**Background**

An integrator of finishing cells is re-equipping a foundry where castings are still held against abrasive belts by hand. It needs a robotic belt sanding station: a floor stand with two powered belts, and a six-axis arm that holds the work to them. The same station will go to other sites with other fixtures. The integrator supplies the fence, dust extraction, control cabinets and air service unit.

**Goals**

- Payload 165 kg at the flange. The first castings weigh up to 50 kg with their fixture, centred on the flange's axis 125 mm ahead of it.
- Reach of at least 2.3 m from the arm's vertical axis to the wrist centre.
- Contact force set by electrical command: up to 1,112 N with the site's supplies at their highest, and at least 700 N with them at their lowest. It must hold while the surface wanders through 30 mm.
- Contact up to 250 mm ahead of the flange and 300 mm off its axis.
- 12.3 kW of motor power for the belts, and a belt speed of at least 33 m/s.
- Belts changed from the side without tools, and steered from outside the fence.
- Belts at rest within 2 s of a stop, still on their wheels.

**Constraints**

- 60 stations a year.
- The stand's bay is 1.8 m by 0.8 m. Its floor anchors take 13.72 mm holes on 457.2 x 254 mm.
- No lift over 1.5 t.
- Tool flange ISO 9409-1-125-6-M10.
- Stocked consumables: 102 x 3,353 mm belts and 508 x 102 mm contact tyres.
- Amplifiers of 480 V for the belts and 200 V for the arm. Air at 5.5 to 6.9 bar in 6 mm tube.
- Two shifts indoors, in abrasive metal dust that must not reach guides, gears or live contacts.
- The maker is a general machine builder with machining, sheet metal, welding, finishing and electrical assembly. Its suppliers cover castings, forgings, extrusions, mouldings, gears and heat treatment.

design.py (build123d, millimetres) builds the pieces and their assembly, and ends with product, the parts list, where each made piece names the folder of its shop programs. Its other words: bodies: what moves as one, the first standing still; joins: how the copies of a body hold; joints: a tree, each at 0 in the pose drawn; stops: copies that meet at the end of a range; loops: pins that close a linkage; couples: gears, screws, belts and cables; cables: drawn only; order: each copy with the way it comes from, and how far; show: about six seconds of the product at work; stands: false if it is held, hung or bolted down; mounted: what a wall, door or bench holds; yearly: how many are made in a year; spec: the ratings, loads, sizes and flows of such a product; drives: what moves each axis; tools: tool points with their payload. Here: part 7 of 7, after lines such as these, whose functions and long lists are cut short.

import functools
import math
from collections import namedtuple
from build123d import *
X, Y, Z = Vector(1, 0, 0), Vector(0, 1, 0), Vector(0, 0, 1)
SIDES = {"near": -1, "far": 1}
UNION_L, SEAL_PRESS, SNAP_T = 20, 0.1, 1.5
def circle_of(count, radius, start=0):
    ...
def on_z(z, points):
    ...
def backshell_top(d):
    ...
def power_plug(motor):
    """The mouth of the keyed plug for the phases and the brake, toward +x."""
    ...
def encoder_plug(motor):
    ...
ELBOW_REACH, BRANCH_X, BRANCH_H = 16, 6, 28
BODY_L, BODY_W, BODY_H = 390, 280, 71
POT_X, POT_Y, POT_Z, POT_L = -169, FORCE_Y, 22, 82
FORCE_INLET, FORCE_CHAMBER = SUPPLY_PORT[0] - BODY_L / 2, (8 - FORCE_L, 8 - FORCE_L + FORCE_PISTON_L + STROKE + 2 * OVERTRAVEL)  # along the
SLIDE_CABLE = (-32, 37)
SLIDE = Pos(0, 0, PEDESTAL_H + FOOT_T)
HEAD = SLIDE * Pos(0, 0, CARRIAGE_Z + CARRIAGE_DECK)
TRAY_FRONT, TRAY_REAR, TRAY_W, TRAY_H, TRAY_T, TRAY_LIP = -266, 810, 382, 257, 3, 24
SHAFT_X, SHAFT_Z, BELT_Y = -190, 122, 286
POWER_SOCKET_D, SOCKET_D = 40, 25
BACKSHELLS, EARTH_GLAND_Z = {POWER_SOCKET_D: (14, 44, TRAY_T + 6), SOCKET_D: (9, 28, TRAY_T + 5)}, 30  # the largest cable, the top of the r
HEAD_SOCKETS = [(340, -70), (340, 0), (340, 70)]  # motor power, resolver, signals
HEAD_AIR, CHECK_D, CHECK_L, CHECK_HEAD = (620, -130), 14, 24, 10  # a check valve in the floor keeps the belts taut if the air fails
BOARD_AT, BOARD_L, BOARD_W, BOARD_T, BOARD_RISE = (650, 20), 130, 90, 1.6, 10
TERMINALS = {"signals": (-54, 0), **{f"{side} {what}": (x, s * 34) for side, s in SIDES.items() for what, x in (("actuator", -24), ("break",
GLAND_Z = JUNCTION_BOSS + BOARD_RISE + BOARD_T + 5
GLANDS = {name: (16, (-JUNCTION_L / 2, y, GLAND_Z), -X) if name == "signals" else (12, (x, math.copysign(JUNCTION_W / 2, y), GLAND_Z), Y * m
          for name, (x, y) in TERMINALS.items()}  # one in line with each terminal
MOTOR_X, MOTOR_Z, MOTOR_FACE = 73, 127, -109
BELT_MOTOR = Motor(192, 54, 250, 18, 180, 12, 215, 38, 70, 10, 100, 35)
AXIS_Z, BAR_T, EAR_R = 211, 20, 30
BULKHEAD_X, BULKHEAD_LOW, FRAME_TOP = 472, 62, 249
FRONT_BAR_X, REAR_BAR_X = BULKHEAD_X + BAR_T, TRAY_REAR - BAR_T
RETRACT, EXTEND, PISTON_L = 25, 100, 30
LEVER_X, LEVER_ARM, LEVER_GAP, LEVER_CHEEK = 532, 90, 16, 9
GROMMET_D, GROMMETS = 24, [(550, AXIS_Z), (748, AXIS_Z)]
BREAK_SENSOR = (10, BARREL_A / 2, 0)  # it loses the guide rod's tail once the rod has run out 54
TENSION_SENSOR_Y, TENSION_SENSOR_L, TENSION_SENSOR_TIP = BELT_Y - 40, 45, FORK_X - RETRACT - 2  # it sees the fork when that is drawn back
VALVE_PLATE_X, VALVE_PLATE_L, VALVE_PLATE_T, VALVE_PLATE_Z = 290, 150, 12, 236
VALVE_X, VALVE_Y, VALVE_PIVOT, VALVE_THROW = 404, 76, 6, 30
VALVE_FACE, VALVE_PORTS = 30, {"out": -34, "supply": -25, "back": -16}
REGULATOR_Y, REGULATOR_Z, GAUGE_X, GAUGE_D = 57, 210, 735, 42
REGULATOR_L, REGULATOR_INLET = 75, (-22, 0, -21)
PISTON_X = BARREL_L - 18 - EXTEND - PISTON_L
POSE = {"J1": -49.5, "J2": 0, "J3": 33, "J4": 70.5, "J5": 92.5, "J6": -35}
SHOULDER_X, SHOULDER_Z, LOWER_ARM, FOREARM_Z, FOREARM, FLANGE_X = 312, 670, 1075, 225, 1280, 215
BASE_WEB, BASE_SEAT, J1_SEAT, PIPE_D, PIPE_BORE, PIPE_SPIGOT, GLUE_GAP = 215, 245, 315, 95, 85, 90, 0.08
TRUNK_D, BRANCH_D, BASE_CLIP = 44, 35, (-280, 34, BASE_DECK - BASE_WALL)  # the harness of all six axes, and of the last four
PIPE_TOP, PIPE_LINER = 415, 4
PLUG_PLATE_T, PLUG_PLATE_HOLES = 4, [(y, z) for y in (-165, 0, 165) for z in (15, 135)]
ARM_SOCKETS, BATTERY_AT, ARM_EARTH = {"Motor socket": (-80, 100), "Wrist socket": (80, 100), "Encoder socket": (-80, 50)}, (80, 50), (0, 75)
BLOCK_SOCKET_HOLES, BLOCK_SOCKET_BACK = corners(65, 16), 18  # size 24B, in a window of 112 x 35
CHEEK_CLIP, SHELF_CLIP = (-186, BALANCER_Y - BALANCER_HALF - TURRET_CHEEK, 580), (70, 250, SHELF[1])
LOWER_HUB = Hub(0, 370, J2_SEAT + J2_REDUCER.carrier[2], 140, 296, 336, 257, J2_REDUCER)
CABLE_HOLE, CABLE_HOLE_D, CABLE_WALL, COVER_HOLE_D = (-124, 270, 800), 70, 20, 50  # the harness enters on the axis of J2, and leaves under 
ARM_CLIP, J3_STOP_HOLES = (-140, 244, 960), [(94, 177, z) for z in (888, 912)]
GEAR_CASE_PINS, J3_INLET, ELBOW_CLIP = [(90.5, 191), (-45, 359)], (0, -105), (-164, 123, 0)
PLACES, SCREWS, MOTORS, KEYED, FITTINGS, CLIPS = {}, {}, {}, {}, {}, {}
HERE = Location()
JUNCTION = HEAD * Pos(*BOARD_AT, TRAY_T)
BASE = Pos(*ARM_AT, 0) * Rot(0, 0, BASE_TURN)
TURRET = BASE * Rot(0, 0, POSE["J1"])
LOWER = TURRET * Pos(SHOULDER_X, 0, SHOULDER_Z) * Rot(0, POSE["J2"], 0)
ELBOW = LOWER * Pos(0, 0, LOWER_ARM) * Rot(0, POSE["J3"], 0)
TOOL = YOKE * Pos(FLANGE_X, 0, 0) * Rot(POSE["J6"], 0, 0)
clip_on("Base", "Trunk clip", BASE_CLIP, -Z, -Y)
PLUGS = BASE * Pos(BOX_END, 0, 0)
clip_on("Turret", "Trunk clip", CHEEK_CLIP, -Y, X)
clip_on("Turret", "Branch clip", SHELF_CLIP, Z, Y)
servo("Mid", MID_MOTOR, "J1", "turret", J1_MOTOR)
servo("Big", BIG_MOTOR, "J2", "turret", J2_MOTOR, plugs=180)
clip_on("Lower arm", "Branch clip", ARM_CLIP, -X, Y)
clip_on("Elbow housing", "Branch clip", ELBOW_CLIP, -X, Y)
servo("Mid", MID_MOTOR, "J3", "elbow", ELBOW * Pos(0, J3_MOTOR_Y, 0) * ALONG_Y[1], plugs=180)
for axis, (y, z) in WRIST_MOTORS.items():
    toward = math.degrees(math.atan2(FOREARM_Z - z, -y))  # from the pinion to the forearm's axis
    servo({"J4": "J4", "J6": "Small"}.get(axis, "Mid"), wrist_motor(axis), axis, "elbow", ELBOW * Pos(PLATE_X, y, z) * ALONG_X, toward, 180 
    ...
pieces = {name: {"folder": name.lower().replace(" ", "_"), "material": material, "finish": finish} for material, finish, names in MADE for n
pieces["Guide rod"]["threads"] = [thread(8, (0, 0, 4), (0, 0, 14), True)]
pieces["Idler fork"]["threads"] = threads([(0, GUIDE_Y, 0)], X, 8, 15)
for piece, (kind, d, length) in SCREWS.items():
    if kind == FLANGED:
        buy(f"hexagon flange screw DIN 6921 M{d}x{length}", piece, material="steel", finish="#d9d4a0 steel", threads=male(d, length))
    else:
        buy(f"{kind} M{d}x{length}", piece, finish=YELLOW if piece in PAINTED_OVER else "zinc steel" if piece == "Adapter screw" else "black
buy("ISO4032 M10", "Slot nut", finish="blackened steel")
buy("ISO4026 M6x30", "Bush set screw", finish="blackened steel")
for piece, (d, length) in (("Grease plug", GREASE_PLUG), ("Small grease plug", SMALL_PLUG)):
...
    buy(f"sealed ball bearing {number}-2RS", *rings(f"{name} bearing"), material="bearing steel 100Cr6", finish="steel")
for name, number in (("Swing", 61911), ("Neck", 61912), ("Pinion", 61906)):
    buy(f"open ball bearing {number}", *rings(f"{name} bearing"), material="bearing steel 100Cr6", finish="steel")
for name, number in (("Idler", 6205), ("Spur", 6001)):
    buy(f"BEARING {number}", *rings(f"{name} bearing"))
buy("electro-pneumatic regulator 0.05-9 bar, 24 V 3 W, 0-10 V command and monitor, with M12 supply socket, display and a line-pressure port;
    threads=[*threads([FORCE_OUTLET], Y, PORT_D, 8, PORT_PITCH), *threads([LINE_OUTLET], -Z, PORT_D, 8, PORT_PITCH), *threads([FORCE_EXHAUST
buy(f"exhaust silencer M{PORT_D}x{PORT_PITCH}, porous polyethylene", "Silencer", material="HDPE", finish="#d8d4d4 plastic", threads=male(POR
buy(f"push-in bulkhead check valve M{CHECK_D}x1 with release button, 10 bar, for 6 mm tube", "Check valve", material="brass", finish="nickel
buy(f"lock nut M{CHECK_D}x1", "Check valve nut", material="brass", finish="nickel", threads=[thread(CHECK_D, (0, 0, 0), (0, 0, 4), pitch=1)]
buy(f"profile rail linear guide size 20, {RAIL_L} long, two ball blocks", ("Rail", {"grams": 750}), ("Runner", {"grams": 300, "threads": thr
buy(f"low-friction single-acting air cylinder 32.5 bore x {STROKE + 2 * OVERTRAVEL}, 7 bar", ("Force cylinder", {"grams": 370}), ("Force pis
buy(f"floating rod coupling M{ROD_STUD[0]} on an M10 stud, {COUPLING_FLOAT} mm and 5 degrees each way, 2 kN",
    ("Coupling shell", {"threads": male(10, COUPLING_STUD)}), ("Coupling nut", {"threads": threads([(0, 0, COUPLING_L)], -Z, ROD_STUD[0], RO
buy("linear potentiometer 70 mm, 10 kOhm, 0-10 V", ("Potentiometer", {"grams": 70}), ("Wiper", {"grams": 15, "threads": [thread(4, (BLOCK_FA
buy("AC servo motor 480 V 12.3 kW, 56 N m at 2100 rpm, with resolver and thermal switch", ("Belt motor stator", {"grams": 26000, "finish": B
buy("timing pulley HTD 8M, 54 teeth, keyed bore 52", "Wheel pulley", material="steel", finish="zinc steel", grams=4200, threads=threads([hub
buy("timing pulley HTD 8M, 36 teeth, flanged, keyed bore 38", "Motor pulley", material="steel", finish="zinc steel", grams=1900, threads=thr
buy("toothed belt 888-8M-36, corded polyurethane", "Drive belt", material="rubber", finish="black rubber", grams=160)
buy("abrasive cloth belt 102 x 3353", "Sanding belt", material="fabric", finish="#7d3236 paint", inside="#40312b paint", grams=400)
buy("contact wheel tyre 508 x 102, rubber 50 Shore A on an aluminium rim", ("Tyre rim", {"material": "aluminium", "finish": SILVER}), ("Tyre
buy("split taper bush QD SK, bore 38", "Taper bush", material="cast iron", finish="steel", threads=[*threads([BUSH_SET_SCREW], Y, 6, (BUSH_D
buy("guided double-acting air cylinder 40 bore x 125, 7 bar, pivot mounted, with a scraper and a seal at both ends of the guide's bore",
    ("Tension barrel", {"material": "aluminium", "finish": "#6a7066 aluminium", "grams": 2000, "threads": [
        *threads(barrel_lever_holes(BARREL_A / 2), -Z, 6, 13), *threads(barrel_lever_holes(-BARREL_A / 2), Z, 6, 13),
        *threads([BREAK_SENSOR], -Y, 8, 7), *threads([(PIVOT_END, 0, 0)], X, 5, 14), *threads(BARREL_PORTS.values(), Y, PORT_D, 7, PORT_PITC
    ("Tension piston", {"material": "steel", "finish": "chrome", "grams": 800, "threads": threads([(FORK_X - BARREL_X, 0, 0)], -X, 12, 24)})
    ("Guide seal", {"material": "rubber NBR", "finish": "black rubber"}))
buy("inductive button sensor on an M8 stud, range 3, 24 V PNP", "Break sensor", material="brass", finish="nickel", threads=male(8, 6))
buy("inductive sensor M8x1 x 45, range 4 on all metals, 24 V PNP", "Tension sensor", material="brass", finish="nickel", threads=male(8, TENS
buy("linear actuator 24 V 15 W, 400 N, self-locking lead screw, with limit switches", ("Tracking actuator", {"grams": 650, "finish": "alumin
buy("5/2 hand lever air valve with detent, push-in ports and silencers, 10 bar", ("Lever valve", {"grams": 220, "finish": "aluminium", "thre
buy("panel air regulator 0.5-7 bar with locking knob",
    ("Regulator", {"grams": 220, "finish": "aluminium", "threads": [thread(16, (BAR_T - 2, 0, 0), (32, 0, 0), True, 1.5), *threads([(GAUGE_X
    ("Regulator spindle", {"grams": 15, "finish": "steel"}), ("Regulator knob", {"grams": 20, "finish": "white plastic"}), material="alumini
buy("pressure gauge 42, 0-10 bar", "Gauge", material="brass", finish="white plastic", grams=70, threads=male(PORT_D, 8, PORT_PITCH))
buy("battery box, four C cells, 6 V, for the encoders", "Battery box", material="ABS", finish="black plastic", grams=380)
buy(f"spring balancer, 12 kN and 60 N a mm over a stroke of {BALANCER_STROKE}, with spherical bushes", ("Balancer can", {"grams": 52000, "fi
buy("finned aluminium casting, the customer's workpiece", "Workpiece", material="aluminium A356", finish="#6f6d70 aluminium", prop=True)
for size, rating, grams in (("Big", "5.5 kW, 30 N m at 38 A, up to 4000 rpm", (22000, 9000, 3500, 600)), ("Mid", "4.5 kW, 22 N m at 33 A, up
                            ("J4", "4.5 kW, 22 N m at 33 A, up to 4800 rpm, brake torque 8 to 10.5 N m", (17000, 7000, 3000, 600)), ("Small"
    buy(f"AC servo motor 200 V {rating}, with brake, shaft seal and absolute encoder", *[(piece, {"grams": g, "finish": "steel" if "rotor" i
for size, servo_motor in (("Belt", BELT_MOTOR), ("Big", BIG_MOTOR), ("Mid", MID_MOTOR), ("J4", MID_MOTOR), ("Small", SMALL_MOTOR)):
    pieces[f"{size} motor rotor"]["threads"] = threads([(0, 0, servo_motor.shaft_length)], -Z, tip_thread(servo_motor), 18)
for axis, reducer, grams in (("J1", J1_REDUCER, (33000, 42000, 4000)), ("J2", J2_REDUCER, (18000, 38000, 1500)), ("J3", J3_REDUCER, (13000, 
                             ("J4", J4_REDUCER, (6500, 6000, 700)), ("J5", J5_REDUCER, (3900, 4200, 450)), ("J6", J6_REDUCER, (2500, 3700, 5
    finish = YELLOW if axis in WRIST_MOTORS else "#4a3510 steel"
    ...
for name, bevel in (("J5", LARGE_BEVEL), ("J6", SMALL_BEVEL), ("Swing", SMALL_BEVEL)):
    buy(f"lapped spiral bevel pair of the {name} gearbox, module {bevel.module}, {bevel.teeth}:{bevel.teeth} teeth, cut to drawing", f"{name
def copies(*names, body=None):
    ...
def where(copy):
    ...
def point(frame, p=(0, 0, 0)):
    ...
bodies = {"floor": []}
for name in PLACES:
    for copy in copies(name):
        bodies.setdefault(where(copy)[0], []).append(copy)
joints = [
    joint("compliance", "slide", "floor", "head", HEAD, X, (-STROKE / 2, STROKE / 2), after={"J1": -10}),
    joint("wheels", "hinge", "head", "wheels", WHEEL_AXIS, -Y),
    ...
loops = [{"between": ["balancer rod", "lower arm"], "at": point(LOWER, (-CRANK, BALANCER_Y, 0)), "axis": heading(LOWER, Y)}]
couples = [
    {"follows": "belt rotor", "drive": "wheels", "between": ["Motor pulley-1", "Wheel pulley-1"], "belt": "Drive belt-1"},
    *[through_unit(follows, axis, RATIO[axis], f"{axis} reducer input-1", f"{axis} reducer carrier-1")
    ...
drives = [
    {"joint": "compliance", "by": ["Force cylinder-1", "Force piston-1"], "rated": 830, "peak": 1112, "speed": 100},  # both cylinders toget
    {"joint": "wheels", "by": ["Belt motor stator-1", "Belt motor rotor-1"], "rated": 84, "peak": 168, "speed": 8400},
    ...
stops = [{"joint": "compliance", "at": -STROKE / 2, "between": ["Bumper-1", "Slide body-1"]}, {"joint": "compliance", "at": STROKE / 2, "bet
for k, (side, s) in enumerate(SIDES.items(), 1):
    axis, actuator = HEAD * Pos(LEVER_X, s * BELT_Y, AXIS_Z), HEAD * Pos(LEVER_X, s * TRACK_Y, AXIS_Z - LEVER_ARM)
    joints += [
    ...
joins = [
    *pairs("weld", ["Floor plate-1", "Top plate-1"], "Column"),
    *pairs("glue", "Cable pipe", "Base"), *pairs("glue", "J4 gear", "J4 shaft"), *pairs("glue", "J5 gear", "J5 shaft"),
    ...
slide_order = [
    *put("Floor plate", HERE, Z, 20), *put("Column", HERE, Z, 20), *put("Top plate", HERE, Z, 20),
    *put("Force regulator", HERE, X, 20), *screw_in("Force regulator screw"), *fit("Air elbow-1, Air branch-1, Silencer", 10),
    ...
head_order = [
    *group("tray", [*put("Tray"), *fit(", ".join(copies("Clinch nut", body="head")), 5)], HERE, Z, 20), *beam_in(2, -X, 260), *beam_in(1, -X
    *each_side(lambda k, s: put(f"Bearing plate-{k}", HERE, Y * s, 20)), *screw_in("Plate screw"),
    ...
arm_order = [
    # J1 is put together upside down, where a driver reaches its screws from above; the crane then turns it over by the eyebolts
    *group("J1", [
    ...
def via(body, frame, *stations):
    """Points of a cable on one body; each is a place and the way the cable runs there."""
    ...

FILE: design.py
def lead(d, *through, finish="black rubber"):
    return {"d": d, "finish": finish, "through": [station for part in through for station in part]}


def into(body, frame, mouth):
    return via(body, frame, (mouth, -X))


def elbow_mouth(copy, sense):
    return via(*where(copy), ((20, 0, ELBOW_REACH), X * sense))


def branch_mouth(copy, side, sense):
    return via(*where(copy), ((side * BRANCH_X, 0, BRANCH_H), Z * sense))


def valve_mouth(s, port, sense):
    """A tube from a port of a lever valve, through bulkhead and front bar; sense -1 runs toward the valve."""
    z = VALVE_PLATE_Z + VALVE_PORTS[port]
    lane = AXIS_Z + 0.75 * (z - AXIS_Z)
    return via("head", HEAD, *[((x, s * VALVE_Y, height), X * sense) for x, height in ((VALVE_X + VALVE_FACE, z), (BULKHEAD_X, lane), (FRONT_BAR_X + BAR_T, lane))[::sense]])


def air(*through):
    return lead(6, *through, finish="#20242a plastic")


def earth_lead(k, start):
    return lead(4, start, via(*where(f"Earth lug-{k}"), ((14, 0, 3.2), -X)), finish="#9bb52a plastic")


def terminal(name, sense=1):
    """A lead from a terminal of the board out through its gland; sense -1 runs inward."""
    d, mouth, way = GLANDS[name]
    return via("head", JUNCTION, *[(p, way * sense) for p in (Vector(*TERMINALS[name], GLAND_Z) + way * 4, Vector(mouth), Vector(mouth) + way * 26)[::sense]])


def through_backshell(back, d):
    return via("head", HEAD, *[((*back[:2], z), Z) for z in (back[2], backshell_top(d))])


def through_clip(body, frame, clip, way):
    return via(body, frame, *[(CLIPS[clip] + way * (s * 10), way) for s in (-1, 1)])


def in_lanes(route, lanes):
    """One cable of a bundle: at each station it lies in its lane beside the middle, and the bundle is not twisted."""
    across, before, stations = Z, Vector(route[0][2]), []
    for (body, at, way), (a, b) in zip(route, lanes):
        ahead = Vector(way)
        across, before = across - (before + ahead) * (across.dot(ahead) / (1 + before.dot(ahead))), ahead
        stations.append([body, point(HERE, tuple(Vector(at) + across * a + ahead.cross(across) * b)), way])
    return stations


# Supplies; the amplifiers, their fuses and contactors, and the stop circuit stand in the two control cabinets.
#   480 V, 3 phases, 22 A (44 A for a second), from the stand's servo amplifier: Power socket, 70 A, in a sealed backshell -> one cable of 4 x 6 mm2 -> the belt motor's sealed plug.
#       Its fourth core earths the motor's frame; a second lead from the socket's earth pin -> Earth lug-1 on the tray.
#   Resolver and thermal switch (in series with the amplifier's enable): belt motor -> Resolver socket.
#   24 V, 3 A, from the stand's cabinet: Signal socket -> fuse on the junction board -> three relays (in, out, side) -> two tracking actuators, 0.6 A each;
#       the same rail feeds the two break and two tension sensors, whose signals return through the Signal socket.
#   10 V reference: Sensor socket -> potentiometer of the slide, 0 to 10 V back.
#   200 V, 3 phases, from the arm's six-axis amplifier, and 90 V, 0.5 A for each brake; one cable a motor, with an earth core to its frame.
#       The big and the small motor give 0.78 N m an ampere, the mid one 0.66; each gives its rated torque up to its rated power, and less above that speed.
#       Motor socket, 100 A, and cores of 6 mm2: J1 33 A (93 A at its peak), J2 38 A (96 A). Its earth -> Earth lug-2 on the base's plate.
#       Wrist socket, 70 A, and cores of 6 mm2: J3 33 A (69 A); 40 A, and cores of 2.5 mm2: J4 14 A (26 A), J5 15 A (29 A), J6 7 A (17 A).
#   5 V, 0.3 A an encoder, with serial data and 6 V from the battery box: Encoder socket -> one cable an encoder.
#   24 V, 0.12 A, from the stand's cabinet through the stop relay: the force regulator's own M12 socket, with the 0 to 10 V command of the force and the measured pressure back.
#   Air, 5.5 to 6.9 bar, from the cell's service unit (lockable shut-off valve, filters, pressure switch) to the force regulator on the column; no stop cuts this line:
#       commanded pressure -> supply port -> cross drilling -> both force cylinders, 166 N a bar;
#       line pressure, taken off ahead of the regulator -> orifice in the purge port, and -> check valve -> two regulators -> lever valves -> either side of a tension piston, 63 N a bar in each strand.
#   Stop buttons, the fence's gate, a broken belt or air under 5 bar: the arm brakes, and the stand's amplifier runs the wheels down into its braking resistor
#       (16.7 kJ, in 1.4 s at 168 N m); then the contactors open, and the force regulator loses its 24 V and vents the slide alone.
#       The tensioners keep their air, so the belts stay taut while the wheels run down, and levers, knobs and gauges work with the gate open.
#       The belt sensors only bar the start of the wheels, until a new belt is taut.
BELT_MOTOR_FRAME = where("Belt motor stator-1")[1]
POWER_IN, RESOLVER_IN, SIGNALS_IN = on_z(16, HEAD_SOCKETS)
SOCKET_BACK = BLOCK_SOCKET_BACK - PLUG_PLATE_T
cables = [
    lead(14, through_backshell(POWER_IN, POWER_SOCKET_D), via("head", HEAD, ((320, 15, 135), (-0.5, 1, 0))), into("head", BELT_MOTOR_FRAME, power_plug(BELT_MOTOR))),
    lead(9, through_backshell(RESOLVER_IN, SOCKET_D), via("head", HEAD, ((325, 50, 92), (-0.3, 1, 0.1)), ((285, 135, 98), (-1, 1, 0.2)), ((200, 163, MOTOR_Z), -X)), into("head", BELT_MOTOR_FRAME, encoder_plug(BELT_MOTOR))),
    earth_lead(1, via("head", HEAD, (Vector(POWER_IN) - Y * 6, Z), *[((POWER_IN[0], POWER_IN[1] - POWER_SOCKET_D / 2 - out, EARTH_GLAND_Z), -Y) for out in (0, 15)])),
    earth_lead(2, via("floor", PLUGS, ((SOCKET_BACK, -35, ARM_SOCKETS["Motor socket"][1]), X), ((46, -14, 66), (0, 0.4, -1)), ((22, ARM_EARTH[0], 38), -X))),
    lead(9, through_backshell(SIGNALS_IN, SOCKET_D), via("head", HEAD, ((382, 60, 84), (1, -0.3, 0)), ((468, 28, 38), (1, -0.25, -0.4))), terminal("signals", -1)),
    lead(4, via("floor", SLIDE, ((10 - BODY_L / 2, *SLIDE_CABLE), X), ((POT_X + 12, -5, 28), (0.3, 1, 0)), ((POT_X + 15, POT_Y - 9, POT_Z), Y))),
    lead(4, via("floor", PLUGS, ((-PLUG_PLATE_T, *BATTERY_AT), X), ((62, 22, 46), -Y), ((SOCKET_BACK, -35, ARM_SOCKETS["Encoder socket"][1]), -X))),
    air(elbow_mouth("Air elbow-1", 1), via("floor", HERE, ((215, -165, 815), Z)), elbow_mouth("Supply elbow-1", -1)),
    air(branch_mouth("Air branch-1", -1, 1), via("floor", HERE, ((180, -40, 812), -Y), ((175, -150, 808), -Y), ((160, -182, 830), (-0.6, 0, 1))), elbow_mouth("Purge elbow-1", -1)),
    air(branch_mouth("Air branch-1", 1, 1), via("floor", HERE, ((235, 0, 812), X), ((285, -20, 850), Z)),
        via("head", HEAD, ((340, -118, -40), X), ((HEAD_AIR[0] - 30, HEAD_AIR[1], -40), X), ((*HEAD_AIR, -CHECK_HEAD), Z))),
    air(via("head", HEAD, ((*HEAD_AIR, CHECK_L), Z), ((700, -90, 90), (1, 0.5, 0.6))), branch_mouth("Air branch-2", 1, -1)),
    air(branch_mouth("Air branch-2", -1, 1), via("head", HEAD, ((REAR_BAR_X + REGULATOR_INLET[0], -22, 132), Y)), elbow_mouth("Air elbow-2", -1)),
    lead(8, *[via(*where(union), ((0, 0, UNION_L), Z * sense)) for union, sense in zip(copies("Drain union"), (1, -1))], finish="white plastic"),  # the grease drain of J1
]
for k, (side, s) in enumerate(SIDES.items(), 1):
    front, rear = ((x, s * TRAY_W / 2, z) for x, z in GROMMETS)
    cylinder, barrel = where(f"Tension barrel-{k}")
    break_tip = via(cylinder, barrel, (Vector(BREAK_SENSOR) + (0, 7, s * 3.5), Z * -s))
    cables += [
        lead(5, terminal(f"{side} actuator"), via("head", HEAD, ((610, BOARD_AT[1] + s * 128, 80), Z)), via(f"{side} actuator", HEAD, ((LEVER_X + 19, s * 90, AXIS_Z - LEVER_ARM), -X))),
        lead(3.5, terminal(f"{side} break"), via("head", HEAD, ((660, BOARD_AT[1] + s * 130, 70), Z), ((570, s * 145, 170), (-0.6, 0, 1)), (Vector(front) + Z * 3.5, Y * s)),
             via(cylinder, HEAD, ((536, s * (BELT_Y - 20), AXIS_Z + 33), Y * s), ((526, s * (BELT_Y + 22), AXIS_Z + 33), Y * s)), break_tip),
        lead(3.5, terminal(f"{side} tension"), via("head", HEAD, ((700, BOARD_AT[1] + s * 130, 70), Z), ((735, s * 140, 160), Z), (Vector(rear) + X * 3.5, Y * s), ((TENSION_SENSOR_TIP - TENSION_SENSOR_L, s * TENSION_SENSOR_Y, AXIS_Z), X))),
        air(via("head", HEAD, ((REAR_BAR_X - REGULATOR_L, s * REGULATOR_Y, REGULATOR_Z), -X)), valve_mouth(s, "supply", -1)),
        air(valve_mouth(s, "out", 1), via("head", HEAD, (Vector(front) - (0, s * 50, 2.5), Y * s), (Vector(front) - Z * 2.5, Y * s), ((590, s * 215, AXIS_Z), X), ((612, s * 228, AXIS_Z - 20), -Z)), elbow_mouth(f"Cylinder elbow-{2 * k - 1}", -1)),
        air(valve_mouth(s, "back", 1), via("head", HEAD, ((690, s * 115, AXIS_Z + 10), X), (Vector(rear) - X * 2.5, Y * s)), elbow_mouth(f"Cylinder elbow-{2 * k}", -1)),
    ]

# The arm's harness is clamped on both sides of J1, J2 and J3. It twists along the axes of J1 and J2, which keeps its length
# At J3 it makes a rolling loop: one run lies on the lower arm's hub, the other on the elbow's boss, and the bend between them rolls round at half of the joint's speed.
# Both clips point along the rim, so the length never changes, and the inner run stays between the elbow and the stop pad. Its braided sleeve is left off
LOOP_RUNS = [(-CLIPS[clip].X, CLIPS[clip].Y) for clip in (ARM_CLIP, ELBOW_CLIP)]  # radius about J3, and y
LOOP_BEND_R, LOOP_TURN = (LOOP_RUNS[0][1] - LOOP_RUNS[1][1]) / 2, 80  # the bend starts so many degrees above the rear, as drawn


def on_rim(run, angle, sense):
    """A place on one run of the loop, so many degrees up from the rear of J3, and the way there."""
    radius, y = run
    return Vector(-radius, y, 0).rotate(Axis.Y, angle), (Z * sense).rotate(Axis.Y, angle)


LOOP_MIDDLE = [sum(sizes) / 2 for sizes in zip(*LOOP_RUNS)]
LOOP = [*via("lower arm", LOWER * Pos(0, 0, LOWER_ARM), *[on_rim(LOOP_RUNS[0], LOOP_TURN * k / 2, 1) for k in range(3)]),
        *via("elbow", ELBOW, (on_rim(LOOP_MIDDLE, LOOP_TURN - POSE["J3"] + math.degrees(LOOP_BEND_R / LOOP_MIDDLE[0]), 1)[0], -Y), on_rim(LOOP_RUNS[1], LOOP_TURN - POSE["J3"], -1))]
OUT_X, OUT_Y, OUT_Z = CABLE_HOLE
TRUNK = [*through_clip("floor", BASE, BASE_CLIP, X), *via("floor", BASE, ((-95, 0, CLIPS[BASE_CLIP].Z), X), ((0, 0, BASE_WEB - 6), Z)),
         *via("turret", TURRET, ((0, 0, PIPE_TOP + 6), Z), ((-76, 28, 496), (-1, 0.36, 0.1))), *through_clip("turret", TURRET, CHEEK_CLIP, Z)]
BRANCH = [*via("turret", TURRET, ((-92, 62, 660), (1, 0.1, 0)), ((-30, 75, 590), -Z), ((-22, 165, 440), (0, 1, -0.5))), *through_clip("turret", TURRET, SHELF_CLIP, X),
          *via("turret", TURRET, ((185, 320, 420), (1, 0.15, 0.4)), ((SHOULDER_X, 328, SHOULDER_Z - 70), Z)),
          *via("lower arm", LOWER, ((0, LOWER_HUB.seat + 2, 0), -Y), ((0, 188, 75), Z), ((0, 190, 250), Z), ((-5, OUT_Y, OUT_Z - 100), Z), ((OUT_X + CABLE_WALL + 3, OUT_Y, OUT_Z), -X), ((OUT_X - 3, OUT_Y, OUT_Z), -X), ((-187, 272, 860), Z)),
          *through_clip("lower arm", LOWER, ARM_CLIP, Z), *LOOP, *through_clip("elbow", ELBOW, ELBOW_CLIP, -Z), *via("elbow", ELBOW, ((-186, 82, -74), -Y))]
TO_MOTOR = {"J1": [((-90, 12, 690), (1, -0.4, 0.3))], "J2": [((-75, 10, 735), (1, -0.6, 0)), ((85, -190, 700), (0.5, -1, -0.2))], "J3": [((-190, -35, -60), (0, -1, 0.3))],
            "J4": [((-180, 14, -5), Z), ((-125, 60, 105), (1, 0.7, 0.6))], "J5": [((-200, 4, -8), (0, -0.3, 1)), ((-125, -62, 105), (1, -0.6, 0.6))], "J6": [((-215, -30, -10), (0, -1, 1.2)), ((-130, -135, 135), (1, -0.1, 0.3))]}
for kind, plug, ring, branch_ring in (("power", power_plug, circle_of(6, 13.2), circle_of(4, 9)), ("encoder", encoder_plug, circle_of(6, 19, 30), circle_of(4, 14.5, 45))):
    for n, (axis, (servo_motor, body, frame)) in enumerate(MOTORS.items()):
        y, z = ARM_SOCKETS["Encoder socket" if kind == "encoder" else "Motor socket" if n < 2 else "Wrist socket"]
        pole = -42 + 14 * n if kind == "encoder" else -30 + 20 * (n if n < 2 else n - 2)
        lanes = [ring[2 * n % 6 + n // 3]] * len(TRUNK) + [branch_ring[n - 2]] * len(BRANCH) * (n > 1)  # thick and thin cables take turns
        last = via(body, TURRET if n < 2 else ELBOW, *[(Vector(p) + Z * 14 * (kind == "encoder"), way) for p, way in TO_MOTOR[axis]])
        cables.append(lead(6 if kind == "encoder" else 14 if n < 3 else 11, via("floor", PLUGS, ((SOCKET_BACK, y + pole, z), X)), in_lanes(TRUNK + BRANCH, lanes), last, into(body, frame, plug(servo_motor))))


def flow(elbow, cylinder, room):
    """From the mouth of an elbow into a cylinder's working room."""
    return {"of": "air", "bar": 6, "in": point(where(elbow)[1], (10, 0, ELBOW_REACH)), "out": point(where(cylinder)[1], room), "bore": 3}


spec = {
    "grams": 1490000,  # 272 kg of stand, 1170 kg of arm, and an estimate for the workpiece
    "volts": 480,
    "watts": 12300,
    "mates": [["Tool flange-1", "PCD 125"]],
    "loads": [{"on": "Tyre tread-2", "newtons": 1112, "way": [1, 0, 0]}, {"joint": "wheels", "newton_metres": 84}, {"on": "Tool flange-1", "newtons": 1620, "way": [0, 0, -1]}],
    "flows": [*[flow("Supply elbow-1", cylinder, (0, 0, FORCE_CHAMBER[1] - 5)) for cylinder in copies("Force cylinder")],
              *[flow(f"Cylinder elbow-{2 * k - n}", f"Tension barrel-{k}", room) for k in (1, 2) for n, room in ((1, (PISTON_X - 10, 0, 0)), (0, (PISTON_X + PISTON_L + 40, 0, 16)))]],
}

product = {
    "name": "Robotic belt sanding station",
    "yearly": 60,
    "pieces": pieces,
    "bodies": bodies,
    "joins": joins,
    "joints": joints,
    "stops": stops,
    "loops": loops,
    "couples": couples,
    "drives": drives,
    "tools": [{"on": "Tool flange-1", "at": point(TOOL), "payload_kg": 165}],
    "cables": cables,
    "order": [*arm_order, *slide_order, *head_order],
    "show": [
        {"move": {"J1": -35, "J2": -25, "J3": -30, "J4": -70, "J5": -60, "J6": 90, "wheels": 360}, "seconds": 1.8},
        {"move": {"J1": 0, "J2": 0, "J3": 0, "J4": 0, "J5": 0, "J6": 0, "wheels": 720}, "seconds": 1.8},
        {"move": {"J1": 0.65, "compliance": 18, "wheels": 1800}, "seconds": 1.2, "steady": True},
        {"move": {"J1": 0, "compliance": 0, "wheels": 2880}, "seconds": 1.2, "steady": True},
    ],
    "spec": spec,
    "stands": False,  # both machines are anchored to the floor, inside a fenced cell
    "mounted": ["Floor plate-1", "Base-1"],
}
